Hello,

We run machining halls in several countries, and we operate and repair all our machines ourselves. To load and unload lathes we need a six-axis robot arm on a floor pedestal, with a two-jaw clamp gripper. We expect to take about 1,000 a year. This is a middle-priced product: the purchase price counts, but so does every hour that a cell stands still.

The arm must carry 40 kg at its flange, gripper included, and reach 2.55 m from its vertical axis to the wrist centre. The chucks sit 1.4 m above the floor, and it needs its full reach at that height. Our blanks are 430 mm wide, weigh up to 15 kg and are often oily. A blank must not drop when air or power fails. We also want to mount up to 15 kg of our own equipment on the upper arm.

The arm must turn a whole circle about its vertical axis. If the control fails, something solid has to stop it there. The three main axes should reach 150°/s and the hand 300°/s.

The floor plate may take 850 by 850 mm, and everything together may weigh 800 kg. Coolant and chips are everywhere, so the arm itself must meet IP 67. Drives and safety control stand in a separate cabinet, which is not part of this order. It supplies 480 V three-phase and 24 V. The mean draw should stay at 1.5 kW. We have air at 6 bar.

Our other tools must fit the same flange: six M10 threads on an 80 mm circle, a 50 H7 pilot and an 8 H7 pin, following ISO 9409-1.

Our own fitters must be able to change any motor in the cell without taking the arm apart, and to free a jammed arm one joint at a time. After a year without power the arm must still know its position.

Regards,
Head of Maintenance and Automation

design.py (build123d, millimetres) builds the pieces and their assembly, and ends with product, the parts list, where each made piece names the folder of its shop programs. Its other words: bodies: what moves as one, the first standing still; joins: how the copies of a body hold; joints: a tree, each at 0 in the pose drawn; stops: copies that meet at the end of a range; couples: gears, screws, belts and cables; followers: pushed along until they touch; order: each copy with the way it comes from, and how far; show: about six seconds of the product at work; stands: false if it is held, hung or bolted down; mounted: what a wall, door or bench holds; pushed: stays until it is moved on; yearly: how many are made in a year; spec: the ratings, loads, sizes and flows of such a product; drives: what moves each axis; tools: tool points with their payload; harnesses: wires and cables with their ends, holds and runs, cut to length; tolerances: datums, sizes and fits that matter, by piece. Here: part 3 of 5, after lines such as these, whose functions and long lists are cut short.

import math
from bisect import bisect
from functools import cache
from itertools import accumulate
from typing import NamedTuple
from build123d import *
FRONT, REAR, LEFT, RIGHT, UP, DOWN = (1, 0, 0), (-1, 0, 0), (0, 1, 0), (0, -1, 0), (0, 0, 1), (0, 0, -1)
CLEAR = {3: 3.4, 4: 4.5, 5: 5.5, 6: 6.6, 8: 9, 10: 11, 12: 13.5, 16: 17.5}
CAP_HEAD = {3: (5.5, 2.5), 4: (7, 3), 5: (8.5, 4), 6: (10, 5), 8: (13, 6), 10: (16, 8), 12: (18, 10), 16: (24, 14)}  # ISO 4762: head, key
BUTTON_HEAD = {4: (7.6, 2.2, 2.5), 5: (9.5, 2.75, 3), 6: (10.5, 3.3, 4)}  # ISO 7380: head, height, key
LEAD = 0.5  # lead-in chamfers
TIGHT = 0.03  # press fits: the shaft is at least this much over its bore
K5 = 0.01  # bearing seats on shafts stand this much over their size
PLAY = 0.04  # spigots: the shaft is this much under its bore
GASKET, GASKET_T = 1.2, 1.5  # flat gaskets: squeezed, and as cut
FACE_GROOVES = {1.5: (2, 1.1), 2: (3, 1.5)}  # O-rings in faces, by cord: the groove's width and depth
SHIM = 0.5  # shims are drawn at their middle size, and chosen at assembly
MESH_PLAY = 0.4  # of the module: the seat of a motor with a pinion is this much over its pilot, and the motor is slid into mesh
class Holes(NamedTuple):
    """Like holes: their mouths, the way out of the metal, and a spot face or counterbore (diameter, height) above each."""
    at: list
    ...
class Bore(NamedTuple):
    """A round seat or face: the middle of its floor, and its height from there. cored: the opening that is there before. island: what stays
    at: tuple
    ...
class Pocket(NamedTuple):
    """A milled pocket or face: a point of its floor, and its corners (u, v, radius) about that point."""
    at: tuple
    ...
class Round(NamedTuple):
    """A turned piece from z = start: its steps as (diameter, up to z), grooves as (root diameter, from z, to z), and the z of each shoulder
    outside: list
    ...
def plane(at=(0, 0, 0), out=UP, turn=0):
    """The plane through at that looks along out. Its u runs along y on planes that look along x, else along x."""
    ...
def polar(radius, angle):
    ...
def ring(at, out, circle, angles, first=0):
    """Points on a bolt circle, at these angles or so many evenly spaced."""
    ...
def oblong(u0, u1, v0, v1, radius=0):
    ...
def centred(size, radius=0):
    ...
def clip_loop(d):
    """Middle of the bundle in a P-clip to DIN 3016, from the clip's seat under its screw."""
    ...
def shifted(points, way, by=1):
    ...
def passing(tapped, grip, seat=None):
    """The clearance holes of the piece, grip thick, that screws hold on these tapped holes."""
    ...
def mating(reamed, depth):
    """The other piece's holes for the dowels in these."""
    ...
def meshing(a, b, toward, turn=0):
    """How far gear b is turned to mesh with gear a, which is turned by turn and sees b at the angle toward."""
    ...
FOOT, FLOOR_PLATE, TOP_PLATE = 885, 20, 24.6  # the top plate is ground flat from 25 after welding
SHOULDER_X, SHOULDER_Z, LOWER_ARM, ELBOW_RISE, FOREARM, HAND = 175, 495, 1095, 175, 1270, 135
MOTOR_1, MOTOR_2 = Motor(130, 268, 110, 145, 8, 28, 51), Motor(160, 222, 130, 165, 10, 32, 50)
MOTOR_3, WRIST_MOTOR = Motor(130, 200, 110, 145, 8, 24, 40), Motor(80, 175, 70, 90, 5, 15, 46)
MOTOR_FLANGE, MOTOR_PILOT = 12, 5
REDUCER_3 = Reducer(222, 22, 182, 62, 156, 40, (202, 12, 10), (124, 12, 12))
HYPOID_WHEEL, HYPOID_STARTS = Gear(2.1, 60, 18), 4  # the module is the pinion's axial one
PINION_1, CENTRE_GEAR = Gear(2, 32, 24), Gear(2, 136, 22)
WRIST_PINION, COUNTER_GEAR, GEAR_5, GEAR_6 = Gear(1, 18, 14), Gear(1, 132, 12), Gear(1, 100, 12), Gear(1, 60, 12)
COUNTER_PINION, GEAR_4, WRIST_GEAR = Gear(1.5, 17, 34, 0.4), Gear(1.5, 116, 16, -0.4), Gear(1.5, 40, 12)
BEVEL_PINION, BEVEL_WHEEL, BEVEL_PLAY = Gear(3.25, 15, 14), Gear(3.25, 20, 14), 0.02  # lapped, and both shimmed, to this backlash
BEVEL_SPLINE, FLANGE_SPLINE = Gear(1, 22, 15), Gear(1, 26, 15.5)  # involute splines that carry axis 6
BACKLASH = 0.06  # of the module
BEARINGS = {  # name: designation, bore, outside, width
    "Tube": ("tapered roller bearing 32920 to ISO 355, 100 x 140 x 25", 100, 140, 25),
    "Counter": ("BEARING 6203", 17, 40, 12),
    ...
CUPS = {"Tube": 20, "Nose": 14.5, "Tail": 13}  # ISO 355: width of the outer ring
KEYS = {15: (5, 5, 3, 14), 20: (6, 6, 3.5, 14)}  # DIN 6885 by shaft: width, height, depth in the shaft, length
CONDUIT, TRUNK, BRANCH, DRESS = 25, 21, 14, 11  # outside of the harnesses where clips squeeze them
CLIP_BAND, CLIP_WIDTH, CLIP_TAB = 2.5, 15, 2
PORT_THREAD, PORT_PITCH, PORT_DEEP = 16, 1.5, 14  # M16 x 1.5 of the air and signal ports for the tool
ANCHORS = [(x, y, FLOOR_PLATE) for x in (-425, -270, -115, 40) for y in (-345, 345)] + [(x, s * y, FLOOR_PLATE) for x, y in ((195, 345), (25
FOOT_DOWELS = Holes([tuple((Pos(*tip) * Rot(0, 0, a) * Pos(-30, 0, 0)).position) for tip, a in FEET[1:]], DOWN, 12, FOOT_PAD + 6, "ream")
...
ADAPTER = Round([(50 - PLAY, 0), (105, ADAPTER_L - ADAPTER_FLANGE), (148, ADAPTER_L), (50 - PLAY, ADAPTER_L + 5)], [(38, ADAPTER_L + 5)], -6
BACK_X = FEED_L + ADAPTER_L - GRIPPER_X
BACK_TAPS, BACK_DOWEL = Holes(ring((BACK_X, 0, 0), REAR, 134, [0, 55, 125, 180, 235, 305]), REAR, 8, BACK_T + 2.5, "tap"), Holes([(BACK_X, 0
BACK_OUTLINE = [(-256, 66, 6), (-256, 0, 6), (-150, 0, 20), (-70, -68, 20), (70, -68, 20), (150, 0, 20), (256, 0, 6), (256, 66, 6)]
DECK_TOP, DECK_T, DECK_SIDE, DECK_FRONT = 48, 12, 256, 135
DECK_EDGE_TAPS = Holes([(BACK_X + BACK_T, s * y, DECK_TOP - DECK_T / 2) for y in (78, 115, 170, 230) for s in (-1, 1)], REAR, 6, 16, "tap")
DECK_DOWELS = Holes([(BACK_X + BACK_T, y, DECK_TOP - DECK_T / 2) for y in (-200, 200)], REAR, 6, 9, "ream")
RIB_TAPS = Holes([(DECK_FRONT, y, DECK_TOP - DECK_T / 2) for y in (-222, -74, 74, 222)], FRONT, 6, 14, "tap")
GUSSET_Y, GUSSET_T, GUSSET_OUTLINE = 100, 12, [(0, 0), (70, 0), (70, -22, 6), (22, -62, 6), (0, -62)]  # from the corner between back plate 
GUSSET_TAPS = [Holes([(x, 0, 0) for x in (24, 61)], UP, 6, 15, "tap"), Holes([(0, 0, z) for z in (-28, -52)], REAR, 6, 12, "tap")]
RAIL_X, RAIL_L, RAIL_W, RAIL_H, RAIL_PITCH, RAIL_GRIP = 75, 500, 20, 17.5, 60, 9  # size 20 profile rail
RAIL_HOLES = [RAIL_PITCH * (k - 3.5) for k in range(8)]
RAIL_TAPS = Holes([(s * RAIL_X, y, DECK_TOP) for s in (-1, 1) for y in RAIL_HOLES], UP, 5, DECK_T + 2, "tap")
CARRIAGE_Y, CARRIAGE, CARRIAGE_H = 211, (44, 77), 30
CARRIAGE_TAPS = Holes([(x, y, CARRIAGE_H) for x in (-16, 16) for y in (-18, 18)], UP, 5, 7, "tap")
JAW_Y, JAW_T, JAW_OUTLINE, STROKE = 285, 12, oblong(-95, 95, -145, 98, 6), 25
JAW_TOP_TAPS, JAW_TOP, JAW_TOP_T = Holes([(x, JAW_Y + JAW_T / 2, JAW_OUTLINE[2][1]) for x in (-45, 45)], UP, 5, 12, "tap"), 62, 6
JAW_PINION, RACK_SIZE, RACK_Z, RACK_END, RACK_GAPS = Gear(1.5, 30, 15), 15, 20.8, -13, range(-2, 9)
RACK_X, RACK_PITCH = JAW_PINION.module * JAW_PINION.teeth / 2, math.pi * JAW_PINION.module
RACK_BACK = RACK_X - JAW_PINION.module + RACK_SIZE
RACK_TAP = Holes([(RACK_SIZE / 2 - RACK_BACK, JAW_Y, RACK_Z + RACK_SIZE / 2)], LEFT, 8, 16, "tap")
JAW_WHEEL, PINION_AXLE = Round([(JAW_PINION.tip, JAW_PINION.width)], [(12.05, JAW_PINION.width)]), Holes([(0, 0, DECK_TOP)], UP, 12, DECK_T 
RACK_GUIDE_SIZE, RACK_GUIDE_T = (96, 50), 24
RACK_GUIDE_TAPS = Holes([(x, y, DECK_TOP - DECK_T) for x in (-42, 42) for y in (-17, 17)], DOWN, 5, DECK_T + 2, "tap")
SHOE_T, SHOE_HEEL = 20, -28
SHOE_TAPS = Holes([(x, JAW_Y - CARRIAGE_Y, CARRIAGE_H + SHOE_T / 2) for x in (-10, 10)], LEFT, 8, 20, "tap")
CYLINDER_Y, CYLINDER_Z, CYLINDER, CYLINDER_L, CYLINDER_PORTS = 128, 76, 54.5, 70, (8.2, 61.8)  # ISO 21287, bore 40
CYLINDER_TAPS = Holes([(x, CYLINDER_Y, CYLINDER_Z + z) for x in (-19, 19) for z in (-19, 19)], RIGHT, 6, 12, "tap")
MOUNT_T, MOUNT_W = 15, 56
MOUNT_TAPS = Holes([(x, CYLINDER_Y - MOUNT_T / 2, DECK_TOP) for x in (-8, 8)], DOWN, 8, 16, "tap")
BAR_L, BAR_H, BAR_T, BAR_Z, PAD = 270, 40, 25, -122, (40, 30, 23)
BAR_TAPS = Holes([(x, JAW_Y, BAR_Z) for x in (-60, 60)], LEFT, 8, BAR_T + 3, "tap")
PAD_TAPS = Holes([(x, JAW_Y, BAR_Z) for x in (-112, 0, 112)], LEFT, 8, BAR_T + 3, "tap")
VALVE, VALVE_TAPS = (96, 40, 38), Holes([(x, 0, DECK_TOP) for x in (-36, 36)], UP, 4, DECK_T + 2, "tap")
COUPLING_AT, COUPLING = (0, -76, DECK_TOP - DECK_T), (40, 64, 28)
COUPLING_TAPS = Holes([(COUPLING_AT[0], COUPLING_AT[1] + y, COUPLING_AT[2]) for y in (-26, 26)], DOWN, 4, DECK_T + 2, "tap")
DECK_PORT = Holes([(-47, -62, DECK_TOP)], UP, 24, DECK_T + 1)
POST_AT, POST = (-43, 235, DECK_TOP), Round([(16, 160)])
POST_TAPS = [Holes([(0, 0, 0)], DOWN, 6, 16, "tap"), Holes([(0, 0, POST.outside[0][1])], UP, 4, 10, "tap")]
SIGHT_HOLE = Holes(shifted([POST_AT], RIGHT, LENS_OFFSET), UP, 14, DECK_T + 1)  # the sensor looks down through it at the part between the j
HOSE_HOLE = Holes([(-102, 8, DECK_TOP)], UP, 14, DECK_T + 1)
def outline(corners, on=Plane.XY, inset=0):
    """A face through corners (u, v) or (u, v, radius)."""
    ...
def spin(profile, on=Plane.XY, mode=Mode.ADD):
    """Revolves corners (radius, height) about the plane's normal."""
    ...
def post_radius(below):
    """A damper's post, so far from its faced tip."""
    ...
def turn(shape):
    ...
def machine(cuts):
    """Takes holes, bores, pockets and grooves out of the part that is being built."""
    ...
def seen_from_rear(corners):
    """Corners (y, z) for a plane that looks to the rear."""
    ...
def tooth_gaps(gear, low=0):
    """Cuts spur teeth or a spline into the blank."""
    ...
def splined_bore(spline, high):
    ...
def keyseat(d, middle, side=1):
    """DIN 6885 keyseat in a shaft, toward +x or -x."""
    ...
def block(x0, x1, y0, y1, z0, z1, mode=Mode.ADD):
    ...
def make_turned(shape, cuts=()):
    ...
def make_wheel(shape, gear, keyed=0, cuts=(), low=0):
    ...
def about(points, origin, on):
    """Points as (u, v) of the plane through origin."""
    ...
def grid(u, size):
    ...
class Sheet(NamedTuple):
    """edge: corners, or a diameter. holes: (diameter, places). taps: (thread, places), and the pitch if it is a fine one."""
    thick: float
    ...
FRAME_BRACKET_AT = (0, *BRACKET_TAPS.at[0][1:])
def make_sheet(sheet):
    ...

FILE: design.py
def make_measurement_board():
    return make_sheet(Sheet(BOARD_T, centred(SMB), [(3.2, SMB_HOLES)]))


# ---- Turned pieces and gears, about z
def spring_seats(z, out):
    """The half seats of the die springs in the wheel's face (down) or the ring's (up), wound against each other."""
    width, depth, corner = SPRING_SEAT
    seat = [Vector(SPRING_CIRCLE / 2 + u, SPRING_WIND / 2 + v) for u, v, _ in centred((width, DIE_SPRING[2]))]
    return [Pocket((0, 0, z - depth * out[2]), out, [(*tuple(p.rotate(Axis.Z, angle))[:2], corner) for p in seat], depth) for angle in SPRING_ANGLES]


CENTRE_WHEEL_CUTS = [passing(SLEEVE_TAPS, CENTRE_WHEEL.inside[0][1])]
WHEEL_4_CUTS = [Holes([(y, z, 0) for _, y, z in TUBE_TAPS.at], DOWN, CLEAR[TUBE_TAPS.d], WHEEL_4_WEB + 1), RING_4_TAPS]
RING_4_CUTS = [Holes([(x, y, GEAR_4.width - RING_4_GRIP) for x, y, _ in RING_4_TAPS.at], DOWN, SHOULDER_SCREW[0] + RING_4_FLOAT, RING_4_GRIP + 1, seat=(SHOULDER_HEAD[0] + 1, GEAR_4.width - RING_4_GRIP))]
WHEEL_4_SEATS, RING_4_SEATS = spring_seats(WHEEL_4_PILOT[1], DOWN), spring_seats(GEAR_4.width, UP)
CLAMP_RING_CUTS = [Holes([(y, z - ELBOW_RISE, CLAMP_GRIP) for _, y, z in CLAMP_TAPS.at], UP, CLEAR[CLAMP_TAPS.d], CLAMP_GRIP + 1, seat=(11, 7))]
TRUNNION_CUTS = [Holes(ring((0, 0, TRUNNION_GRIP), UP, TRUNNION_CIRCLE, TRUNNION_ANGLES), UP, CLEAR[6], TRUNNION_GRIP + 1, seat=(11, 6.5)),
                 Holes([(TRUNNION_CIRCLE / 2, 0, TRUNNION.outside[-1][1])], UP, TILT_DOWEL.d, TRUNNION.outside[-1][1] + 1, "ream")]
HATCH_CUTS = [Holes([(x, z, HATCH.outside[1][1]) for x, _, z in HATCH_TAPS.at], UP, CLEAR[5], 5)]
WRIST_COVER_CUTS = [Holes([(x, z, WRIST_COVER.outside[1][1]) for x, _, z in CHEEK_TAPS[0].at], UP, CLEAR[5], 5)]
PINION_KEY, COUNTER_KEY, INNER_KEYS = 9.5, 123, (118, 1095)
INNER_SHAFT_CUTS = [keyseat(15, z) for z in INNER_KEYS]
FLANGE_SHAFT_CUTS = [TOOL_TAPS, TOOL_DOWEL, FLANGE_END_TAP]
ADAPTER_CUTS = [Holes([(x, y, ADAPTER_GRIP) for x, y, _ in TOOL_TAPS.at], UP, CLEAR[TOOL_TAPS.d], ADAPTER_GRIP + 1, seat=(18, ADAPTER_L - ADAPTER_GRIP)),
                Holes([(y, z, ADAPTER_L) for _, y, z in BACK_TAPS.at], UP, CLEAR[BACK_TAPS.d], ADAPTER_FLANGE + 1), BACK_DOWEL._replace(at=[(*BACK_DOWEL.at[0][1:], ADAPTER_L)], out=UP),
                Holes(shifted(TOOL_DOWEL.at, DOWN, HAND), DOWN, TOOL_DOWEL.d, 9, "ream")]


def make_guide_tube():
    return make_turned(GUIDE_TUBE)


def make_motor_hatch():
    return make_turned(HATCH, HATCH_CUTS)


def make_damper():
    with BuildPart() as damper:
        radius, length = DAMPER[0] / 2, DAMPER[1]
        near, far = ((post_radius(z) - DAMPER_STRETCH / 2, z) for z in (0, length))
        spin([near, (radius - 0.6, 0, 3), (radius, length / 2), (radius - 0.6, length, 3), far])
    return damper.part


def make_centre_wheel():
    return make_wheel(CENTRE_WHEEL, CENTRE_GEAR, cuts=CENTRE_WHEEL_CUTS)


def make_countershaft():
    with BuildPart() as shaft:
        turn(COUNTERSHAFT)
        tooth_gaps(COUNTER_PINION, COUNTERSHAFT.outside[2][1])
        machine([keyseat(20, COUNTER_KEY)])
    return shaft.part


def make_counter_wheel():
    return make_wheel(COUNTER_WHEEL, COUNTER_GEAR, 20)


def make_axis_4_wheel():
    return make_wheel(WHEEL_4, GEAR_4, cuts=WHEEL_4_CUTS + WHEEL_4_SEATS, low=WHEEL_4_PILOT[1])


def make_axis_4_ring():
    return make_wheel(RING_4, GEAR_4, cuts=RING_4_CUTS + RING_4_SEATS)


def make_axis_5_wheel():
    return make_wheel(WHEEL_5, GEAR_5)


def make_axis_6_wheel():
    return make_wheel(WHEEL_6, GEAR_6, 15)


def make_shaft_gear():
    return make_wheel(SHAFT_GEAR, WRIST_GEAR)


def make_wrist_gear():
    return make_wheel(WRIST_WHEEL, WRIST_GEAR, 15)


def make_bearing_spacer():
    return make_turned(BEARING_SPACER)


def make_clamp_ring():
    return make_turned(CLAMP_RING, CLAMP_RING_CUTS)


def make_bearing_carrier():
    return make_turned(CARRIER)


def make_outer_shaft():
    return make_turned(OUTER_SHAFT)


def make_inner_shaft():
    return make_turned(INNER_SHAFT, INNER_SHAFT_CUTS)


def make_gear_spacer():
    return make_turned(GEAR_SPACER)


def make_trunnion():
    return make_turned(TRUNNION, TRUNNION_CUTS)


def make_wrist_cover():
    return make_turned(WRIST_COVER, WRIST_COVER_CUTS)


def make_tool_flange():
    return make_wheel(FLANGE_SHAFT, FLANGE_SPLINE, cuts=[*FLANGE_SHAFT_CUTS, FLANGE_SYNC], low=FLANGE_SHAFT.start)


def make_preload_spacer():
    return make_turned(PRELOAD_SPACER)


def make_bevel_spacer():
    return make_turned(FLANGE_SPACER)


def make_tool_adapter():
    return make_turned(ADAPTER, ADAPTER_CUTS)


def make_sensor_post():
    return make_turned(POST, POST_TAPS)


# ---- Milled plates
class Plate(NamedTuple):
    """Its corners on the plane through at, its thickness along out, and what is cut from it."""
    at: tuple
    out: tuple
    corners: list
    thick: float
    cuts: list


def both_jaws(holes):
    return holes._replace(at=holes.at + [(-x, -y, z) for x, y, z in holes.at])


SHOES = [(s * RAIL_X, CARRIAGE_Y, DECK_TOP) for s in (-1, 1)]
JAW_TAPS = Holes([p for shoe in SHOES for p in shifted(SHOE_TAPS.at, shoe)] + [(0, JAW_Y, CYLINDER_Z)] + RACK_TAP.at + BAR_TAPS.at, LEFT, 8, 16, "tap")
POST_TAP = POST_TAPS[0]._replace(at=[POST_AT])
GUSSETS = [(BACK_X + BACK_T, y, DECK_TOP - DECK_T) for y in (GUSSET_Y, -GUSSET_Y)]
GUSSET_TOP_TAPS, GUSSET_BACK_TAPS = (taps._replace(at=[p for at in GUSSETS for p in shifted(taps.at, at)]) for taps in GUSSET_TAPS)
WRIST_MOTOR_PLATE = Plate((BULKHEAD, 0, 0), REAR, seen_from_rear(MOTOR_PLATE), MOTOR_PLATE_T, [
    Pocket(MOTOR_5_AT, REAR, centred((WRIST_MOTOR.square + 2,) * 2, 10), MOTOR_5_SINK),
    *[Bore(at, REAR, WRIST_MOTOR.pilot + MESH_PLAY * WRIST_PINION.module, 5.5, fit=True) for at in shifted(WRIST_MOTORS, FRONT, 5.5)], *WRIST_MOTOR_GROOVES,
    *[Holes([at], REAR, 24, BULKHEAD - at[0] + 1) for at in shifted(WRIST_MOTORS, FRONT, 5.5)],
    WRIST_MOTOR_TAPS, passing(MOTOR_PLATE_TAPS, MOTOR_PLATE_T), mating(MOTOR_PLATE_DOWELS, 9), MOTOR_PLATE_GROOVE,
    Bore((BULKHEAD - COUNTER_REAR_SEAT, COUNTER_Y, ELBOW_RISE), FRONT, 40, COUNTER_REAR_SEAT, fit=True), Bore((BULKHEAD - COUNTER_REAR_SEAT - 1.5, COUNTER_Y, ELBOW_RISE), FRONT, 32, 1.5)])
OUTLET_GROOVE = INLET_GROOVE._replace(at=OUTLET_AT, out=LEFT)
OUTLET_TAPS = Holes([(u, OUTLET_AT[1], OUTLET_AT[2] + v) for u, v in about(INLET_TAPS.at, INLET_AT, FRONT)], LEFT, INLET_TAPS.d, BAY_COVER_T + 2, "tap")
BAY_COVER = Plate((0, OUTLET_AT[1], 0), RIGHT, BAY_COVER_EDGE, BAY_COVER_T, [
    BAY_GROOVE, CLIP_POST_TAPS, Holes(BAY_TAPS.at, RIGHT, CLEAR[BAY_TAPS.d], BAY_COVER_T + 1), Bore(shifted([OUTLET_AT], LEFT, 0.5)[0], RIGHT, INLET_BORE, BAY_COVER_T + 0.5, fit=True),
    *[taps._replace(at=shifted(taps.at, RIGHT, BAY_COVER_T), out=RIGHT) for taps in (OUTLET_TAPS, FITTING_TAPS)], OUTLET_GROOVE])
BACK_PLATE = Plate((BACK_X, 0, 0), FRONT, BACK_OUTLINE, BACK_T, [
    Bore((BACK_X - 0.5, 0, 0), FRONT, 50, BACK_T + 0.5, fit=True), Holes(DECK_EDGE_TAPS.at + GUSSET_BACK_TAPS.at, FRONT, CLEAR[6], BACK_T + 1), mating(DECK_DOWELS, 9), BACK_TAPS, BACK_DOWEL])
DECK = Plate((0, 0, DECK_TOP - DECK_T), UP, oblong(BACK_X + BACK_T, DECK_FRONT, -DECK_SIDE, DECK_SIDE, 4), DECK_T, [
    RAIL_TAPS, VALVE_TAPS, DECK_PORT, SIGHT_HOLE, HOSE_HOLE, PINION_AXLE, passing(GUSSET_TOP_TAPS, DECK_T), *[taps._replace(at=shifted(taps.at, UP, DECK_T), out=UP) for taps in (COUPLING_TAPS, RACK_GUIDE_TAPS)],
    Holes(both_jaws(MOUNT_TAPS).at, UP, CLEAR[8], DECK_T + 1), Holes([POST_AT], UP, CLEAR[6], DECK_T + 1), DECK_EDGE_TAPS, DECK_DOWELS, RIB_TAPS])
GUSSET = Plate((0, GUSSET_T / 2, 0), RIGHT, GUSSET_OUTLINE, GUSSET_T, GUSSET_TAPS)
RACK_GUIDE = Plate((0, 0, DECK_TOP - DECK_T - RACK_GUIDE_T), UP, centred(RACK_GUIDE_SIZE, 3), RACK_GUIDE_T, [
    Pocket((0, 0, RACK_Z - 0.1), UP, centred((2 * RACK_BACK + 0.1, RACK_GUIDE_SIZE[1] + 20), 9), RACK_SIZE + 0.3), PINION_AXLE._replace(at=[(0, 0, RACK_Z - 0.1)], depth=10),
    Holes(RACK_GUIDE_TAPS.at, UP, CLEAR[RACK_GUIDE_TAPS.d], RACK_GUIDE_T + 1)])
JAW_TOP_EDGE, JAW_TOP_HOLES = oblong(JAW_OUTLINE[0][0], JAW_OUTLINE[1][0], JAW_Y + JAW_T - JAW_TOP, JAW_Y + JAW_T, 3), [(CLEAR[5], [p[:2] for p in JAW_TOP_TAPS.at])]
POST_NOTCH = oblong(POST_AT[0] - 12, POST_AT[0] + 12, JAW_TOP_EDGE[0][1], POST_AT[1] + STROKE + 11, 3)
LEFT_JAW_TOP, RIGHT_JAW_TOP = (Sheet(JAW_TOP_T, [JAW_TOP_EDGE[0], *notch, *JAW_TOP_EDGE[1:]], JAW_TOP_HOLES) for notch in ([POST_NOTCH[0], *POST_NOTCH[:0:-1]], []))
JAW = Plate((0, JAW_Y + JAW_T, 0), RIGHT, JAW_OUTLINE, JAW_T, [Holes(JAW_TAPS.at, RIGHT, CLEAR[8], JAW_T + 1), JAW_TOP_TAPS])
JAW_SHOE = Plate((0, 0, CARRIAGE_H), UP, oblong(-CARRIAGE[0] / 2, CARRIAGE[0] / 2, SHOE_HEEL, JAW_Y - CARRIAGE_Y, 2), SHOE_T, [passing(CARRIAGE_TAPS, SHOE_T), SHOE_TAPS])
JAW_BAR = Plate((0, JAW_Y - BAR_T, BAR_Z), LEFT, centred((BAR_L, BAR_H), 6), BAR_T, [BAR_TAPS, PAD_TAPS])
CYLINDER_MOUNT = Plate((0, CYLINDER_Y, CYLINDER_Z), RIGHT, centred((MOUNT_W, MOUNT_W), 3), MOUNT_T, [passing(CYLINDER_TAPS, MOUNT_T), MOUNT_TAPS])


def make_plate(plate):
    with BuildPart() as piece:
        extrude(outline(plate.corners, plane(plate.at, plate.out)), plate.thick)
        machine(plate.cuts)
    return piece.part


def make_motor_plate():
    return make_plate(WRIST_MOTOR_PLATE)


def make_bay_cover():
    return make_plate(BAY_COVER)


def make_back_plate():
    return make_plate(BACK_PLATE)


def make_gripper_deck():
    return make_plate(DECK)


def make_jaw():
    return make_plate(JAW)


def make_left_jaw_top():
    return make_sheet(LEFT_JAW_TOP)


def make_right_jaw_top():
    return make_sheet(RIGHT_JAW_TOP)


def make_gusset():
    return make_plate(GUSSET)


def make_rack_guide():
    return make_plate(RACK_GUIDE)


def make_jaw_pinion():
    return make_wheel(JAW_WHEEL, JAW_PINION)


def make_jaw_rack():
    module = JAW_PINION.module
    half = lambda height: (RACK_PITCH / 2 + BACKLASH * module) / 2 + height * math.tan(math.radians(20))
    gap = outline([(height - RACK_X, side * half(height)) for side in (-1, 1) for height in (-1.25 * module, 1.1 * module)[::side]])
    with BuildPart() as rack:
        with BuildSketch(Plane.XY.offset(RACK_Z)):
            add(outline(oblong(-RACK_BACK, module - RACK_X, RACK_END, JAW_Y)))
            with Locations(*[(0, k * RACK_PITCH) for k in RACK_GAPS]):
                add(gap, mode=Mode.SUBTRACT)
        extrude(amount=RACK_SIZE)
        machine([RACK_TAP])
    return rack.part


def make_jaw_shoe():
    return make_plate(JAW_SHOE)


def make_jaw_bar():
    return make_plate(JAW_BAR)


def make_cylinder_mount():
    return make_plate(CYLINDER_MOUNT)


# ---- Bought units
CORD, GROOVE = 2, (2.7, 1.55)  # O-rings on spigots: cord; the groove's width and depth
SOCKET_BACK, SOCKET_HIGH = 30, 6


def spigot_groove(d, z):
    spin(oblong(d / 2 - GROOVE[1], d / 2 + 1, z - GROOVE[0] / 2, z + GROOVE[0] / 2), mode=Mode.SUBTRACT)


def rotor_room(motor, gap=0):
    core, shaft = motor.square * 0.27 + 10 * gap, motor.shaft / 2 + gap
    back, front = -0.62 * motor.length - 20 * gap, -22 + 20 * gap
    return [(0, back - 20), (shaft, back - 20), (shaft, back), (core, back), (core, front), (shaft, front), (shaft, motor.reach), (0, motor.reach)]


def motor_socket(motor, side):
    """Mouth and way out of the power socket (-1) or the resolver socket (1): at the back of the wrist motors, on the +x side of the others."""
    return ((12, 11 * side, -motor.length), DOWN) if motor is WRIST_MOTOR else ((motor.square / 2 + SOCKET_HIGH, 19 * side, SOCKET_BACK - motor.length), FRONT)

def make_motor(motor, taps=()):
    """Flange on z = 0, shaft toward +z; brake and resolver lie under the end cap."""
    half, flute = motor.square / 2, motor.circle / 2 / math.sqrt(2) - CAP_HEAD[motor.screw][0] / 2 - 2
    quarters = lambda corner: [(*tuple(Vector(u, v).rotate(Axis.Z, 90 * k))[:2], r) for k in range(4) for u, v, r in corner]
    fluted = quarters([(half, flute - 3, 3), (flute + 1, flute + 1, 6), (flute - 3, half, 3)])
    with BuildPart() as stator:
        extrude(outline(quarters([(half, 0.82 * half, 0), (0.82 * half, half, 0)])), -MOTOR_FLANGE)
        for start, end, inset in ((0, 0.66, 0), (0.66, 0.67, 1), (0.67, 1, 0)):
            extrude(outline(fluted, Plane.XY.offset(-start * motor.length), inset), (start - end) * motor.length)
        spin(oblong(0, (motor.pilot - PLAY) / 2, 0, MOTOR_PILOT))
        if motor in (MOTOR_2, MOTOR_3):
            spigot_groove(motor.pilot, MOTOR_PILOT / 2)
        spin(rotor_room(motor, 0.05), mode=Mode.SUBTRACT)
        machine([Holes(ring((0, 0, 0), UP, motor.circle, 4, 45), UP, CLEAR[motor.screw], MOTOR_FLANGE), *taps])
        if motor is not WRIST_MOTOR:
            for side, size in ((-1, 32), (1, 26)):
                extrude(outline(centred((size, size), 5), plane(*motor_socket(motor, side))), -SOCKET_HIGH)
    return stator.part


def make_rotor(motor, pinion=None):
    with BuildPart() as rotor:
        spin(rotor_room(motor))
        if pinion:
            turn(Round([(pinion.tip, motor.reach)], start=motor.reach - pinion.width))
            tooth_gaps(pinion, motor.reach - pinion.width)
        else:
            block(0, motor.shaft / 2 + 3, -4, 4, 12, motor.reach - 3)
    return rotor.part


def reducer_taps(reducer):
    circle, count, thread = reducer.carrier_bolts
    return Holes(ring((0, 0, reducer.face), UP, circle, count), UP, thread, 2 * thread - 2, "tap")


MOTOR_3_TAPS = Holes(ring((0, 0, -REDUCER_3.deep), DOWN, MOTOR_3.circle, 4, 45), DOWN, MOTOR_3.screw, 16, "tap")
MOTOR_3_CLIP_TAP = Holes([(MOTOR_3.square / 2, 0, -110)], FRONT, 6, 10, "tap")  # the motor's lifting thread
INPUT_GEAR_D, INPUT_GEAR_END, REDUCER_BACK, MOTOR_PAD = 26, 20, 29, 22


def make_reducer_case(reducer, motor=None):
    """With a motor, the case carries that motor's flange."""
    spigot, (circle, count, thread) = (reducer.spigot - PLAY) / 2, reducer.case_bolts
    with BuildPart() as case:
        turn(Round([(2 * spigot, 0), (reducer.flange, reducer.thick), (2 * spigot, reducer.face - 5)], [(motor.pilot if motor else reducer.carrier - 20, REDUCER_BACK - reducer.deep), (reducer.carrier + 0.1, reducer.face - 5)], -reducer.deep))
        spigot_groove(reducer.spigot, -6)
        if motor:
            with BuildSketch(Plane.XY.offset(-reducer.deep)):
                Circle(spigot)
                RectangleRounded(motor.square, motor.square, 12, mode=Mode.SUBTRACT)
            extrude(amount=MOTOR_PAD, mode=Mode.SUBTRACT)
        machine([Holes(ring((0, 0, reducer.thick), UP, circle, count), UP, CLEAR[thread], reducer.thick)] + [MOTOR_3_TAPS] * bool(motor))
    return case.part


def make_reducer_carrier(reducer, capped=True):
    """Without its caps, oil comes in through the centre hole and drains through the low one."""
    with BuildPart() as carrier:
        turn(Round([(reducer.carrier - PLAY, reducer.face)], [(44, -14), (INPUT_GEAR_D + 4, INPUT_GEAR_END + 1 if capped else reducer.face)], REDUCER_BACK - reducer.deep + 0.1))
        machine([reducer_taps(reducer)] + [Holes(ring((0, 0, reducer.face), UP, DRAIN_3_CIRCLE, [DRAIN_3_ANGLE]), UP, 8, reducer.face + reducer.deep)] * (not capped))
    return carrier.part


def make_input_gear(motor, distance):
    """From the motor's flange, which stands distance behind the reducer's seat."""
    with BuildPart() as gear:
        turn(Round([(motor.shaft + 16, motor.reach + 6), (INPUT_GEAR_D, distance + INPUT_GEAR_END)], [(motor.shaft, motor.reach)], 8))
        block(0, motor.shaft / 2 + 3.3, -4, 4, 0, motor.reach, Mode.SUBTRACT)
    return gear.part


def make_hollow_case():
    with BuildPart() as case:
        turn(Round([(310, FRAME_Z - 30), (CASE_1, FRAME_Z), (CASE_1_SPIGOT - PLAY, FRAME_Z + 20)], [(CARRIER_1 + 0.1, FRAME_Z + 10), (CARRIER_1 - 20, FRAME_Z + 20)], CARRIER_1_Z + 8))
        spigot_groove(CASE_1_SPIGOT, FRAME_Z + 6)
        machine([CASE_1_TAPS])
    return case.part


def make_hollow_carrier():
    return make_turned(Round([(CARRIER_1 - PLAY, FRAME_Z + 9.9)], [(SLEEVE_BORE, FRAME_Z - 30), (SLEEVE_D + 14.1, FRAME_Z - 15), (SLEEVE_D + 0.1, FRAME_Z + 9.9)], CARRIER_1_Z), [CARRIER_1_TAPS])


def make_hollow_input():
    return make_turned(Round([(SLEEVE_D + 14, FRAME_Z - 15.1 - CENTRE_GEAR_Z), (SLEEVE_D, 0), (SLEEVE_PILOT - PLAY, 8)], [(SLEEVE_BORE, 8)], FRAME_Z - 29.9 - CENTRE_GEAR_Z), [SLEEVE_TAPS])


def bevel_section(gear, cone, z):
    """The teeth at z from the apex; their flanks are spherical involutes of 20 degrees."""
    base, slant = math.asin(math.sin(cone) * math.cos(math.radians(20))), gear.module * gear.teeth / 2 / math.sin(cone)
    involute = lambda a: math.acos(math.cos(a) / math.cos(base)) / math.sin(base) - math.acos(math.tan(base) / math.tan(a)) if a > base else 0
    half = lambda a: math.degrees((math.pi - BEVEL_PLAY / gear.module) / 2 / gear.teeth + involute(cone) - involute(a))
    root, foot, tip = (cone + math.atan(height * gear.module / slant) for height in (-1.25, -1, 1.15))
    foot, edges = max(foot, base), []
    angles = [root, *(foot + (tip - foot) * (n / 5) ** 1.5 for n in range(6))]
    for k in range(gear.teeth):
        rise, fall, following = ([Vector(*polar(z * math.tan(a), 360 * n / gear.teeth + side * half(a)), z) for a in angles] for n, side in ((k, -1), (k, 1), (k + 1, -1)))
        edges += [edge for p in (rise, fall) for edge in (Edge.make_line(*p[:2]), Edge.make_spline(p[1:]))] + [Edge.make_line(rise[-1], fall[-1]), Edge.make_line(fall[0], following[0])]
    return Wire(edges)


def bevel_teeth(gear, other, face, back, hub):
    """A straight bevel gear with its apex at the origin, between its front face and its back."""
    cone = math.atan2(gear.teeth, other.teeth)
    r, z, sin, cos = gear.module * gear.teeth / 2, gear.module * other.teeth / 2, math.sin(cone), math.cos(cone)
    on_back = lambda h: (r + h * cos, z - h * sin)
    small = 1 - gear.width / math.hypot(r, z)
    tip, heel = on_back(gear.module), on_back(-2 * gear.module)
    spin([(0, face), (heel[0] * small, face), (tip[0] * small, tip[1] * small), tip, heel, (hub / 2, heel[1]), (hub / 2, back), (0, back)])
    add(Solid.make_loft([bevel_section(gear, cone, h) for h in (10, back + 1)], True), mode=Mode.INTERSECT)


BEVEL_END_TAP = Holes([(0, 0, WHEEL_WEB_Y - 0.5)], UP, 8, 16, "tap")
BEVEL_BEARING_END = BEVEL_BEARING_Y + BEARINGS["Bevel"][3]


def make_bevel_wheel():
    with BuildPart() as wheel:
        bevel_teeth(BEVEL_WHEEL, BEVEL_PINION, BEVEL_FACE, BEVEL_BACK, 40)
        splined_bore(FLANGE_SPLINE, BEVEL_BACK)
    return wheel.part


def make_bevel_pinion():
    tail = BEVEL_END_TAP.at[0][2]
    with BuildPart() as pinion:
        bevel_teeth(BEVEL_PINION, BEVEL_WHEEL, 21, BEVEL_BEARING_Y - SHIM, 32)
        turn(Round([(25 + K5, tail - BEVEL_SPLINE.width), (BEVEL_SPLINE.tip, tail)], start=BEVEL_BEARING_Y - 2))
        tooth_gaps(BEVEL_SPLINE, tail - BEVEL_SPLINE.width)
        machine([BEVEL_END_TAP])
    return pinion.part


def crest(x):
    """Radius of the hypoid pinion's tip cone."""
    return (PINION_NOSE + (PINION_SHANK - PINION_NOSE) * (PINION_TIP - x) / PINION_CONE) / 2


def thread_flank(side, depth):
    """Where the front (0) or rear (1) flank of the pinion's thread lies, so far under its crest: in pitches behind its middle."""
    return (2 * side - 1) * (THREAD_LAND / 2 + depth * math.tan(math.radians(THREAD_FLANKS[side]))) / (math.pi * HYPOID_WHEEL.module)


def gap_section(first, second, *over):
    """A tooth gap between two flanks, each given from its root; it is closed through the points over it."""
    flanks = [Edge.make_spline(points, parameters=list(range(len(points)))) for points in (first, second[::-1])]
    lid = [first[-1], *over, second[-1]]
    return Wire([flanks[0], *map(Edge.make_line, lid, lid[1:]), flanks[1], Edge.make_line(second[0], first[0])])


def pinion_gap(hand, turn):
    """One groove of the hypoid pinion; behind the cone the cutter runs out."""
    (full, end), sections = PINION_RUN_OUT, []
    for k in range(17):
        back = (end + 1) * k / 16 - 1
        x = PINION_TIP - back
        top = crest(x) + THREAD_DEPTH * max((back - full) / (end - full), 0) ** 2
        angle = lambda side, depth: hand * 360 / HYPOID_STARTS * (x / (math.pi * HYPOID_WHEEL.module) + thread_flank(side, depth) - side) - turn
        depths = [THREAD_DEPTH - (THREAD_DEPTH + ROOT_ROOM) * n / 3 for n in range(4)]
        flanks = [[(*polar(top - depth, angle(side, depth)), x) for depth in depths] for side in (0, 1)]
        sections.append(gap_section(*flanks, (*polar(1.3 * top, (angle(0, 0) + angle(1, 0)) / 2), x)))
    return Solid.make_loft(sections)


def wheel_gap(hand):
    """One tooth gap of the hypoid wheel: all that the pinion's thread sweeps as the two roll, and the backlash."""
    def on_flank(side, r, height):
        swept = []
        for k in range(-90, 91):
            across = k / 10
            x = -math.sqrt(r ** 2 - (HYPOID_OFFSET + across) ** 2)
            if (depth := crest(x) + ROOT_ROOM - math.hypot(across, height)) > -0.01:
                rolled = HYPOID_WHEEL.teeth * math.asin((HYPOID_OFFSET + across) / r) - HYPOID_STARTS * math.atan2(across, height)
                swept.append(rolled / math.tau - x / (math.pi * HYPOID_WHEEL.module) - thread_flank(side, depth - ROOT_ROOM))
        angle = (max, min)[side](swept) * 360 / HYPOID_WHEEL.teeth + math.degrees((0.5 - side) * HYPOID_PLAY / r)
        return (*polar(r, 180 - hand * angle), PINION_Y + height)

    radii = [HYPOID_HEEL + 1 - (HYPOID_WHEEL.width + 2) * k / 3 for k in range(4)]
    depths = [(THREAD_DEPTH + ROOT_ROOM) * (n / 4) ** 2 for n in range(5)]
    return Solid.make_loft([gap_section(*[[on_flank(side, r, wheel_root(r) - depth) for depth in depths] for side in (0, 1)]) for r in radii])


def wheel_root(r):
    """How far the root of the wheel's teeth lies from the pinion's axis."""
    return crest(-math.sqrt(r ** 2 - HYPOID_OFFSET ** 2)) + ROOT_ROOM


def make_hypoid_wheel(hand):
    """The teeth face the wrist's middle. Axis 5's wheel (1) has a pilot and screw holes, axis 6's (-1) a splined hub."""
    seat, hub, toe, gap = TILT_SIDE + TRUNNION.outside[-1][1] + SHIM, BEVEL_BEARING_END + SHIM, HYPOID_HEEL - HYPOID_WHEEL.width, wheel_gap(hand)
    middle = [(9, seat - 4), (22 - PLAY / 2, seat - 4), (22 - PLAY / 2, seat), (toe, seat)] if hand > 0 else [(9, hub), (17, hub), (17, seat + 1), (toe, seat + 1)]
    with BuildPart() as wheel:
        spin([*middle, *[(r, PINION_Y + wheel_root(r) - THREAD_DEPTH) for r in (toe, HYPOID_HEEL)], (HYPOID_HEEL, HYPOID_BACK), (54, HYPOID_BACK), (50, WHEEL_WEB_Y), (9, WHEEL_WEB_Y)])
        if hand > 0:
            machine([Holes(ring((0, 0, WHEEL_WEB_Y), UP, TRUNNION_CIRCLE, TRUNNION_ANGLES), UP, CLEAR[6], 12), Holes([(TRUNNION_CIRCLE / 2, 0, WHEEL_WEB_Y)], UP, TILT_DOWEL.d, 12)])
        else:
            splined_bore(BEVEL_SPLINE, HYPOID_BACK)
        with PolarLocations(0, HYPOID_WHEEL.teeth):
            add(gap, mode=Mode.SUBTRACT)
    return wheel.part


def pinion_tap(stagger):
    return Holes([(0, 0, GEAR_FLOOR - WRIST_WHEEL.outside[-1][1] - stagger + 0.5)], DOWN, 6, 15, "tap")


def make_hypoid_pinion(stagger, hand, turn):
    """A tapered thread of four starts, right-handed (1) or left-handed (-1); the keyseat stands turn from the first."""
    tail, shoulder, gap = pinion_tap(stagger).at[0][2], PINION_SHOULDER + SHIM, pinion_gap(hand, turn)
    with BuildPart() as pinion:
        spin([(0, tail), ((15 + K5) / 2, tail, LEAD), ((15 + K5) / 2, shoulder), (PINION_SHANK / 2, shoulder), (PINION_SHANK / 2, PINION_TIP - PINION_CONE), (PINION_NOSE / 2, PINION_TIP), (0, PINION_TIP)])
        machine([keyseat(15, GEAR_FLOOR - PINION_KEY - stagger), pinion_tap(stagger)])
        with PolarLocations(0, HYPOID_STARTS):
            add(gap, mode=Mode.SUBTRACT)
    return pinion.part


def make_bearing_ring(name, inner):
    """A taper roller's cup has its back on z = 0."""
    _, bore, outside, whole = BEARINGS[name]
    cup = CUPS.get(name, whole)
    race = (bore + 0.32 * (outside - bore)) / 2 + (0 if inner else 0.03)
    seat, relief, width = (bore / 2, 0, whole) if inner else (outside / 2, 0.3, cup)
    side = [] if inner else [(outside / 2 - 0.16 * (outside - bore), 0), (outside / 2 - 0.16 * (outside - bore), relief)]
    half = [(seat, 0, 0.5), *side, (race, relief)]
    with BuildPart() as bearing:
        spin([*half, (race, 0.3 * cup), (race + 0.15 * cup, cup / 2), (race, 0.7 * cup), *[(p[0], width - p[1], *p[2:]) for p in half[::-1]]])
    return bearing.part


def make_ring(bore, outside, width):
    with BuildPart() as plain:
        spin(oblong(bore / 2, outside / 2, 0, width))
    return plain.part


def make_shaft_seal(shaft, outside, width):
    lip, rim = shaft / 2, outside / 2
    with BuildPart() as seal:
        spin([(lip + 1.5, 0), (rim, 0), (rim, width), (rim - 1.8, width), (rim - 1.8, 1.8), (lip + 3, 1.8), (lip + 2, width - 0.5), (lip, 0.7 * width)])
    return seal.part


def make_cap(d, width):
    with BuildPart() as cap:
        spin([(0, 0), (d / 2, 0), (d / 2, width), (d / 2 - 2, width), (d / 2 - 2, 2), (0, 2)])
    return cap.part


def make_o_ring(spigot):
    with BuildPart() as o_ring:
        Torus(spigot / 2 - GROOVE[1] / 2, CORD / 2)
    return o_ring.part


def seal_line(groove):
    return outline(groove.corners, inset=-groove.spread).outer_wire()


def make_face_seal(groove):
    path = seal_line(groove)
    with BuildPart() as o_ring:
        if path.edges().filter_by(GeomType.LINE):
            sweep(Face(Wire.make_circle(groove.cord / 2, Plane(path @ 0, z_dir=path % 0))), path)
        else:
            Torus(path.length / math.tau, groove.cord / 2)
    return o_ring.part


def make_key(shaft):
    """In the shaft's own coordinates, about z = 0."""
    width, height, sunk, length = KEYS[shaft]
    with BuildPart() as key:
        extrude(outline(centred((width, length), width / 2), plane((shaft / 2 - sunk, 0, 0), FRONT)), height)
    return key.part


def socket(across, top, depth):
    extrude(outline([polar(across / math.sqrt(3), 60 * k) for k in range(6)], Plane.XY.offset(top)), -depth, mode=Mode.SUBTRACT)


@cache
def make_screw(standard, d, length):
    with BuildPart() as screw:
        shank = [(0, -length), (d / 2 - 0.1 * min(d, 6), -length), (d / 2, 0.1 * min(d, 6) - length), (d / 2, 0)]
        if standard == "ISO4762":
            (head, key), high = CAP_HEAD[d], d
            spin([*shank, (head / 2, 0), (head / 2, 0.9 * d), (0.44 * head, d), (0, d)])
        else:
            head, high, key = BUTTON_HEAD[d]
            spin([*shank, (head / 2, 0), (head / 2, 0.15 * high), (0.4 * head, 0.65 * high), (0.24 * head, high), (0, high)])
        socket(key, high, 0.55 * high)
    return screw.part


def make_shoulder_screw():
    (d, length, thread), (head, high), r = SHOULDER_SCREW, SHOULDER_HEAD, RING_4_TAPS.d / 2
    with BuildPart() as screw:
        spin([(0, -thread), (r, -thread, LEAD), (r, 0), (d / 2, 0), (d / 2, length), (head / 2, length), (head / 2, length + high, LEAD), (0, length + high)])
        socket(4, length + high, 3.3)
    return screw.part


def make_dowel(d, length, cuts=()):
    with BuildPart() as dowel:
        spin([(0, 0), (0.4 * d, 0), (d / 2, d / 10), (d / 2, length - d / 10), (0.4 * d, length), (0, length)])
        machine(cuts)
    return dowel.part


def make_diamond_pin(d, length):
    head = make_dowel(d, length)
    with BuildPart() as pin:
        add(head)
        extrude(outline([(0.36 * d, 0), (0, 0.7 * d), (-0.36 * d, 0), (0, -0.7 * d)]), length, mode=Mode.INTERSECT)
        turn(Round([(d + TIGHT, length / 2)]))
    return pin.part


def make_oil_plug(d, length, head, key):
    with BuildPart() as plug:
        turn(Round([(d, 0), (head, 3)], start=-length))
        socket(key, 3, key)
    return plug.part


def make_anchor():
    """Without the length that is bonded into the floor"""
    with BuildPart() as anchor:
        spin([(0, -FLOOR_PLATE), (10, -FLOOR_PLATE), (10, 0), (18.5, 0), (18.5, 3), (10, 3), (10, 26, 1), (0, 26)])
        extrude(outline([polar(30 / math.sqrt(3), 60 * k) for k in range(6)], Plane.XY.offset(3)), 16)
    return anchor.part


def make_clip(d):
    """A P-clip with its screw on z; the loop lies toward +x and its axis along y."""
    loop = plane(clip_loop(d), LEFT)
    with BuildPart() as clip:
        block(-8, loop.origin.X + 3, -CLIP_WIDTH / 2, CLIP_WIDTH / 2, 0, CLIP_TAB)
        spin(oblong(0, d / 2 + CLIP_BAND - 0.1, -CLIP_WIDTH / 2, CLIP_WIDTH / 2), loop)
        spin(oblong(0, d / 2, -CLIP_WIDTH, CLIP_WIDTH), loop, Mode.SUBTRACT)
        Hole(CLEAR[6] / 2, 10)
    return clip.part


def hexagon(across, low, high):
    extrude(outline([polar(across / math.sqrt(3), 60 * k) for k in range(6)], Plane.XY.offset(low)), high - low)


def make_conduit_fitting():
    """Its hexagon seats on z = 0."""
    with BuildPart() as fitting:
        hexagon(19, 0, 5)
        Hole(PORT_THREAD / 2)
        turn(CONDUIT_FITTING)
    return fitting.part


FEED_ROTOR = Round([(50 - PLAY, 0), (FEED_CORE, FEED_L)], [(0, FEED_L - FEED_RECESS), (50, FEED_L)], -6)


def make_feed_rotor():
    """It repeats the tool flange's pattern on its front; the tool's screws pass through it."""
    dowel = lambda z, out: TOOL_DOWEL._replace(at=shifted(TOOL_DOWEL.at, UP, z - HAND), out=out)
    return make_turned(FEED_ROTOR, [passing(TOOL_TAPS._replace(at=shifted(TOOL_TAPS.at, DOWN, HAND)), FEED_L), dowel(0, DOWN), dowel(FEED_L, UP)])


def make_feed_stator():
    """In the wrist's coordinates: a ring, and a neck that leads to the box with the inlets."""
    with BuildPart() as stator:
        block(*FEED_BOX)
        block(HAND + 23, HAND + FEED_L - 3, 30, FEED_BOX[2] + 14, TORQUE_ARM_Z, TORQUE_ARM_Z + 24)
        spin(oblong(0, FEED_RING / 2, HAND + 3, HAND + FEED_L - 3), Plane.YZ)
        spin(oblong(0, FEED_CORE / 2 + 0.05, HAND, HAND + FEED_L), Plane.YZ, Mode.SUBTRACT)
        machine([STATOR_TAP])
    return stator.part


def make_port(nose, high, bore, floor, insert=0):
    """An air union or a signal socket that screws into a wall; its hexagon seats on z = 0."""
    with BuildPart() as port:
        turn(Round([(PORT_THREAD, 0), (nose, high)], start=-PORT_DEEP))
        hexagon(19, 0, 5)
        spin(oblong(insert / 2, bore / 2, floor, high), mode=Mode.SUBTRACT)
    return port.part


INLET_MOUTH = (-INLET_BEND - INLET_NECK, 0, INLET_FLANGE + INLET_BEND)


def make_conduit_elbow():
    """Flange on z = 0; the mouth looks along -x."""
    start, bend = Plane.XY.offset(INLET_FLANGE), Axis((-INLET_BEND, 0, INLET_FLANGE), RIGHT)
    with BuildPart() as elbow:
        extrude(outline(centred(INLET_SIZE, 6)), INLET_FLANGE)
        revolve(Face(Wire.make_circle(INLET_BORE / 2 + 3, start), [Wire.make_circle(INLET_BORE / 2, start)]), bend, 90)
        spin(oblong(CONDUIT / 2, INLET_BORE / 2 + 4, 0, INLET_NECK), plane(INLET_MOUTH, FRONT))
        spin(oblong(0, INLET_BORE / 2, 0, INLET_FLANGE), mode=Mode.SUBTRACT)
        machine([Holes([(u, v, INLET_FLANGE) for u, v in about(INLET_TAPS.at, INLET_AT, FRONT)], UP, CLEAR[INLET_TAPS.d], INLET_FLANGE)])
    return elbow.part


POWER_SOCKET_DEEP, SIGNAL_SOCKET_DEEP, SOCKET_FLANGE = 20, 16, 4


def make_power_socket():
    with BuildPart() as housing:
        extrude(outline(centred((113, 43), 4)), SOCKET_FLANGE)
        extrude(outline(centred((93, 43), 4)), 22)
        extrude(outline(centred((83, 34), 2)), -POWER_SOCKET_DEEP)
        machine([Pocket((0, 0, 10), UP, centred((84, 35), 2), 12), Holes([(u, v, SOCKET_FLANGE) for u, v in grid(0, POWER_PITCH)], UP, CLEAR[4], SOCKET_FLANGE)])
    return housing.part


def make_signal_socket():
    with BuildPart() as housing:
        extrude(outline(centred((26, 26), 3)), SOCKET_FLANGE)
        spin([(0, -SIGNAL_SOCKET_DEEP), (9.7, -SIGNAL_SOCKET_DEEP), (9.7, 0), (11, 0), (11, 22), (9, 22), (9, 10), (0, 10)])
        machine([Holes([(u, v, SOCKET_FLANGE) for u, v in grid(0, SIGNAL_PITCH)], UP, CLEAR[3], SOCKET_FLANGE)])
    return housing.part


def make_battery():
    with BuildPart() as pack:
        extrude(outline(centred(BATTERY[:2], 5)), BATTERY[2])
        extrude(outline(centred((BATTERY_PITCH + 10, 12), 4)), 2)
        with GridLocations(BATTERY_PITCH, 1, 2, 1):
            Hole(CLEAR[3] / 2, 5)
    return pack.part


STANDOFF_TAP, CLIP_POST_TAP = Holes([(0, 0, BRAKE_STANDOFF)], UP, 3, 6, "tap"), Holes([(0, 0, CLIP_POST)], UP, 6, 12, "tap")


def make_standoff(across, tap, stud_length):
    with BuildPart() as standoff:
        hexagon(across, 0, tap.at[0][2])
        spin(oblong(0, tap.d / 2, -stud_length, 0))
        machine([tap])
    return standoff.part


def make_button_boot():
    with BuildPart() as boot:
        spin([(0, -4.6), (3, -4.6), (3, -1.2), (6, -1.2), (7.5, 0), (BUTTON_HOLE / 2 + 0.7, 0), (BUTTON_HOLE / 2 + 0.7, PANEL_T), (7.5, PANEL_T), (7.5, PANEL_T + 2, 1.5), (0, PANEL_T + 2.5)])
    return boot.part


def rail_section(play, length):
    w, n, h = RAIL_W / 2 + play, RAIL_W / 2 - 2 + play, RAIL_H
    half = [(w, 0), (w, 0.45 * h), (n, 0.58 * h), (n, 0.68 * h), (w, 0.8 * h), (w, h + play)]
    return outline(half + [(-u, v) for u, v in half[::-1]], Plane.XZ.offset(-length / 2))


def make_rail():
    with BuildPart() as rail:
        extrude(rail_section(0, RAIL_L), RAIL_L)
        machine([Holes([(0, y, RAIL_GRIP) for y in RAIL_HOLES], UP, 6, RAIL_GRIP, seat=(9.5, RAIL_H))])
    return rail.part


def make_carriage():
    (width, length), steel = CARRIAGE, 50
    with BuildPart() as carriage:
        block(-width / 2, width / 2, -steel / 2, steel / 2, 4.6, CARRIAGE_H)
        block(1 - width / 2, width / 2 - 1, -length / 2, length / 2, 5, CARRIAGE_H - 1)
        extrude(rail_section(0.03, length), length, mode=Mode.SUBTRACT)
        machine([CARRIAGE_TAPS])
    return carriage.part


PORT_TAPS = Holes([(0, CYLINDER_Y + y, CYLINDER_Z + CYLINDER / 2) for y in CYLINDER_PORTS], UP, 9.73, 7.5, fine=0.907)  # G1/8
ROD_TAP = Holes([(0, JAW_Y, CYLINDER_Z)], LEFT, 8, 14, "tap")
FITTING_MOUTH, FITTING_TURNS = (24, 0, 14), (-105, -55)


def make_cylinder_body():
    rear = plane((0, CYLINDER_Y, CYLINDER_Z), LEFT)
    with BuildPart() as body:
        for low, high, side in ((0, 16, CYLINDER), (16, CYLINDER_L - 16, CYLINDER - 1), (CYLINDER_L - 16, CYLINDER_L, CYLINDER)):
            extrude(outline(centred((side, side), 5.5), rear.offset(low)), high - low)
        spin(oblong(0, 6.1, 16, CYLINDER_L), rear, Mode.SUBTRACT)
        machine([CYLINDER_TAPS, PORT_TAPS])
    return body.part


def make_cylinder_rod():
    with BuildPart() as rod:
        spin(oblong(0, 6, CYLINDER_Y + 17 + STROKE - JAW_Y, 0), plane(ROD_TAP.at[0], LEFT))
        machine([ROD_TAP])
    return rod.part


def make_air_fitting():
    with BuildPart() as fitting:
        spin([(0, -6), (PORT_TAPS.d / 2, -6), (PORT_TAPS.d / 2, 0), (7.5, 0), (7.5, 22), (4, 22), (4, 28), (0, 28)])
        spin([(3, 0), (6.5, 0), (6.5, -20), (0, -20), (0, -2), (3, -2)], plane(FITTING_MOUTH, FRONT))
    return fitting.part


def make_jaw_pad():
    with BuildPart() as pad:
        spin([(0, -PAD[2]), (4, -PAD[2]), (4, 0), (PAD[0] / 2, 0), (PAD[0] / 2, PAD[1], 3), (0, PAD[1])])
    return pad.part


def make_block_unit(size, holes):
    """A valve, coupling or sensor: a block with holes for its M4 screws."""
    with BuildPart() as unit:
        extrude(outline(centred(size[:2], 4)), size[2])
        chamfer(unit.edges().group_by(Axis.Z)[-1], 1)
        with Locations(*holes):
            Hole(CLEAR[4] / 2, 2 * size[2])
    return unit.part


# ---- Where the pieces go
ON_BASE = Pos(0, 0, FOOT)
ON_ARM = ON_BASE * Pos(SHOULDER_X, 0, SHOULDER_Z)
ON_ELBOW = ON_ARM * Pos(0, 0, LOWER_ARM)
ON_TUBE = ON_ELBOW * Pos(0, 0, ELBOW_RISE)
ON_WRIST = ON_TUBE * Pos(FOREARM, 0, 0)
ON_GRIPPER = ON_WRIST * Pos(HAND + GRIPPER_X, 0, 0)
ON_JAWS = [ON_GRIPPER, ON_GRIPPER * Rot(0, 0, 180)]


def put(on, at=(0, 0, 0), out=UP, turn=0):
    return on * plane(at, out, turn).location


def along(on, x, out=FRONT, turn=0):
    return put(on, (x, 0, 0), out, turn)


def seats(on, holes, grip=0):
    return [put(frame, at, holes.out) for frame in (on if isinstance(on, list) else [on]) for at in shifted(holes.at, holes.out, grip)]


def diamond_seat(on, pair, grip):
    """The second of two locating pins, with its relieved sides toward the first, a dowel or a pilot."""
    first, second = map(Vector, shifted(pair.at, pair.out, grip))
    return on * Plane(second, x_dir=first - second, z_dir=pair.out).location


def lifted(place, z):
    return place * Pos(0, 0, z)


def in_groove(on, groove):
    return lifted(put(on, groove.at, groove.out), -FACE_GROOVES[groove.cord][1] / 2)


def spots(on, places, z, out=UP):
    return [put(on, (u, v, z), out) for u, v in places]


AT_PANEL, AT_SMB, AT_SOCKETS = put(ON_BASE, PANEL_AT), put(ON_BASE, SMB_AT, FRONT), put(ON_BASE, SOCKET_AT, REAR)
AT_POWER, AT_SIGNAL = (AT_SOCKETS * Pos(u, 0, SOCKET_PLATE_T) for u in (POWER_SOCKET_U, SIGNAL_SOCKET_U))
AT_BATTERY, AT_STOP, AT_HATCH = put(ON_BASE, BATTERY_AT, FRONT), put(ON_BASE, STOP_AT) * Rot(-STOP_LEAN, 0, 0), put(ON_ELBOW, HATCH_AT, LEFT)
AT_BRACKET, AT_HUB_COVER = lifted(put(ON_BASE, FRAME_BRACKET_AT, RIGHT), -BRACKET_T), put(ON_ARM, (0, HUB_COVER_Y, 0), RIGHT)
AT_REDUCER_2, AT_REDUCER_3, AT_INLET = put(ON_BASE, REDUCER_2_AT, RIGHT), put(ON_ELBOW, REDUCER_3_AT, RIGHT), put(ON_ELBOW, INLET_AT, FRONT)
AT_OUTLET, AT_TORQUE_ARM = put(ON_BASE, OUTLET_AT, LEFT), lifted(ON_WRIST, TORQUE_ARM_Z - TORQUE_ARM_T)
AT_MOTOR = {1: put(ON_BASE, MOTOR_1_AT, DOWN, 90), 2: put(ON_BASE, MOTOR_2_AT, RIGHT, 180), 3: put(ON_ELBOW, MOTOR_3_AT, RIGHT, 180),
            **{n: put(ON_ELBOW, at, FRONT, -90 if n == 6 else 90) for n, at in zip((4, 5, 6), WRIST_MOTORS)}}
COUNTER_TURN = meshing(GEAR_4, COUNTER_PINION, 0)
AT_COUNTER = put(ON_TUBE, (0, COUNTER_Y, 0), FRONT, COUNTER_TURN)
ROTOR_TURNS = [meshing(COUNTER_GEAR, WRIST_PINION, MOTOR_4_ANGLE, COUNTER_TURN), meshing(GEAR_5, WRIST_PINION, -90), meshing(GEAR_6, WRIST_PINION, 90)]
PINION_TURNS = [meshing(WRIST_GEAR, WRIST_GEAR, toward) for toward in (PINION_ANGLE, 180 - PINION_ANGLE)]
AT_PINIONS = [put(ON_WRIST, at, FRONT, turn) for at, turn in zip(PINION_AXES, PINION_TURNS)]
AT_CARRIERS = [along(ON_TUBE, TUBE_START), along(ON_TUBE, FRONT_CARRIER_X, REAR)]
AT_CHEEKS = [put(ON_WRIST, out=out) for out in (LEFT, RIGHT)]
AT_BEVEL, AT_FLANGE = AT_CHEEKS[1], along(ON_WRIST, 0)
AT_SHAFTS, AT_WHEEL_4, AT_OUTER_GEARS = along(ON_TUBE, 0), along(ON_TUBE, GEAR_4_X), [along(ON_TUBE, GEAR_5_X), along(ON_TUBE, SHAFT_GEAR_X, REAR)]
AT_SHOES = [jaw * Pos(shoe) for jaw in ON_JAWS for shoe in SHOES]
AT_VALVE, AT_COUPLING = lifted(ON_GRIPPER, DECK_TOP), put(ON_GRIPPER, COUPLING_AT, DOWN)
AT_SENSOR = lifted(put(ON_GRIPPER, POST_AT), POST.outside[0][1])
HUB_LENGTH = WRIST_WHEEL.outside[-1][1]
END_WASHER, GEAR_WASHER = (8.4, 35, 4), (6.4, 20, 3)
SQUEEZE = (GASKET_T - GASKET) / 2

FACE_SEALS = {"Deck seal": (ON_BASE, DECK_GROOVE), "Bottom seal": (ON_BASE, BOTTOM_GROOVE), "Panel seal": (ON_BASE, PANEL_GROOVE), "Connector plate seal": (ON_BASE, SOCKET_GROOVE), "Arm seal": (ON_ARM, ARM_GROOVE),
              "Motor 1 seal": (ON_BASE, MOTOR_1_GROOVE), "Drain seal": (ON_ARM, ARM_DRAIN_GROOVE), "Inlet seal": (ON_ELBOW, INLET_GROOVE), "Motor plate seal": (ON_ELBOW, MOTOR_PLATE_GROOVE), "Wrist seal": (ON_TUBE, WRIST_GROOVE),
              "Bay seal": (ON_BASE, BAY_GROOVE)}

BAY_CLIPS = [put(ON_BASE, at, RIGHT, turn) for at, turn in zip(shifted(CLIP_POST_TAPS.at, RIGHT, CLIP_POST), (0, 180))]
AT_UNION = put(ON_BASE, (CLIP_POST_TAPS.at[1][0] - clip_loop(BRANCH)[0], BAY_RIM - CLIP_POST - clip_loop(BRANCH)[2], CLIP_POST_TAPS.at[1][2] - UNION[2] / 2))
PLACES = {
    "Floor anchor": [Pos(at) for at in ANCHORS],
    "Guide pin": seats(ON_BASE, FOOT_DOWELS, -14)[:1],
    "Plate dowel": seats(ON_ELBOW, MOTOR_PLATE_DOWELS, -8)[:1] + seats(ON_GRIPPER, DECK_DOWELS, -8)[:1],
    "Plate diamond pin": [diamond_seat(ON_ELBOW, MOTOR_PLATE_DOWELS, -8), diamond_seat(ON_GRIPPER, DECK_DOWELS, -8)],
    "Wrist dowel": seats(ON_WRIST, WRIST_DOWELS, -8)[:1] + seats(ON_GRIPPER, BACK_DOWEL, -8),
    "Wrist diamond pin": [diamond_seat(ON_WRIST, WRIST_DOWELS, -8), *[diamond_seat(AT_FLANGE, TOOL_DOWEL._replace(at=[(0, 0, HAND), *TOOL_DOWEL.at]), z - 8) for z in (0, FEED_L)]],
    "Button boot": spots(AT_PANEL, BUTTONS, 0),
    "Standoff": spots(AT_PANEL, BRAKE_HOLES, 0, DOWN),
    "Oil plug": [seats(on, plug)[0] for on, plugs in ((ON_BASE, FRAME_PLUGS), (ON_ELBOW, ELBOW_PLUGS), (ON_WRIST, [WRIST_PLUG]), (ON_ARM, [ARM_PLUG]), (ON_BASE, [BASE_DRAIN])) for plug in plugs],
    "Damper cap": seats(ON_BASE, DAMPER_2_TAP) + seats(ON_ELBOW, DAMPER_3_TAP),
    "Damper": [put(ON_BASE, DAMPER_2_TAP.at[0], LEFT), put(ON_ELBOW, DAMPER_3_TAP.at[0], LEFT)],
    "Trunk clip": [put(ON_BASE, BASE_CLIP_TAP.at[0], DOWN, -90), BAY_CLIPS[0]],
    "Clip post": seats(ON_BASE, CLIP_POST_TAPS),
    "Conduit fitting": seats(ON_BASE, FITTING_TAPS),
    "Conduit elbow": [AT_INLET, AT_OUTLET],
    "Inlet seal": [in_groove(ON_ELBOW, INLET_GROOVE), in_groove(ON_BASE, OUTLET_GROOVE)],
    **{name: places for name, *places in zip(("Air port", "Signal port"), spots(AT_SOCKETS, TOOL_INLETS, SOCKET_PLATE_T), seats(ON_ELBOW, TOOL_OUTLETS))},
    "Gusset": [put(ON_GRIPPER, at) for at in GUSSETS],
    "Conduit clip": [put(AT_BRACKET, (*BRACKET_CLIP, BRACKET_T), UP, 180), put(ON_BASE, FRAME_CLIP_TAP.at[0], RIGHT, -90), put(AT_HUB_COVER, (*HUB_CLIP, HUB_COVER_T)), *seats(ON_ARM, ARM_CLIP_TAPS)],
    "Branch clip": [put(AT_MOTOR[3], MOTOR_3_CLIP_TAP.at[0], FRONT, 90), BAY_CLIPS[1]],
    "Dress clip": [put(ON_ELBOW, NOSE_TAP.at[0], LEFT, 90), put(ON_WRIST, DRESS_TAP.at[0], LEFT, DRESS_SLOPE - 90), put(AT_TORQUE_ARM, (*TORQUE_CLIP, TORQUE_ARM_T), UP, -90)],
    "Wrist motor": [AT_MOTOR[n] for n in (4, 5, 6)],
    "Wrist rotor": [put(ON_ELBOW, at, FRONT, turn) for at, turn in zip(WRIST_MOTORS, ROTOR_TURNS)],
    "Wrist motor seal": [in_groove(ON_ELBOW, groove) for groove in WRIST_MOTOR_GROOVES],
    "Split wheel screw": seats(AT_WHEEL_4, RING_4_TAPS),
    "Split wheel spring": [put(AT_WHEEL_4 * Rot(0, 0, angle), (SPRING_CIRCLE / 2, (SPRING_WIND - DIE_SPRING[2]) / 2, WHEEL_4_PILOT[1]), LEFT) for angle in SPRING_ANGLES],
    "Bearing carrier": AT_CARRIERS,
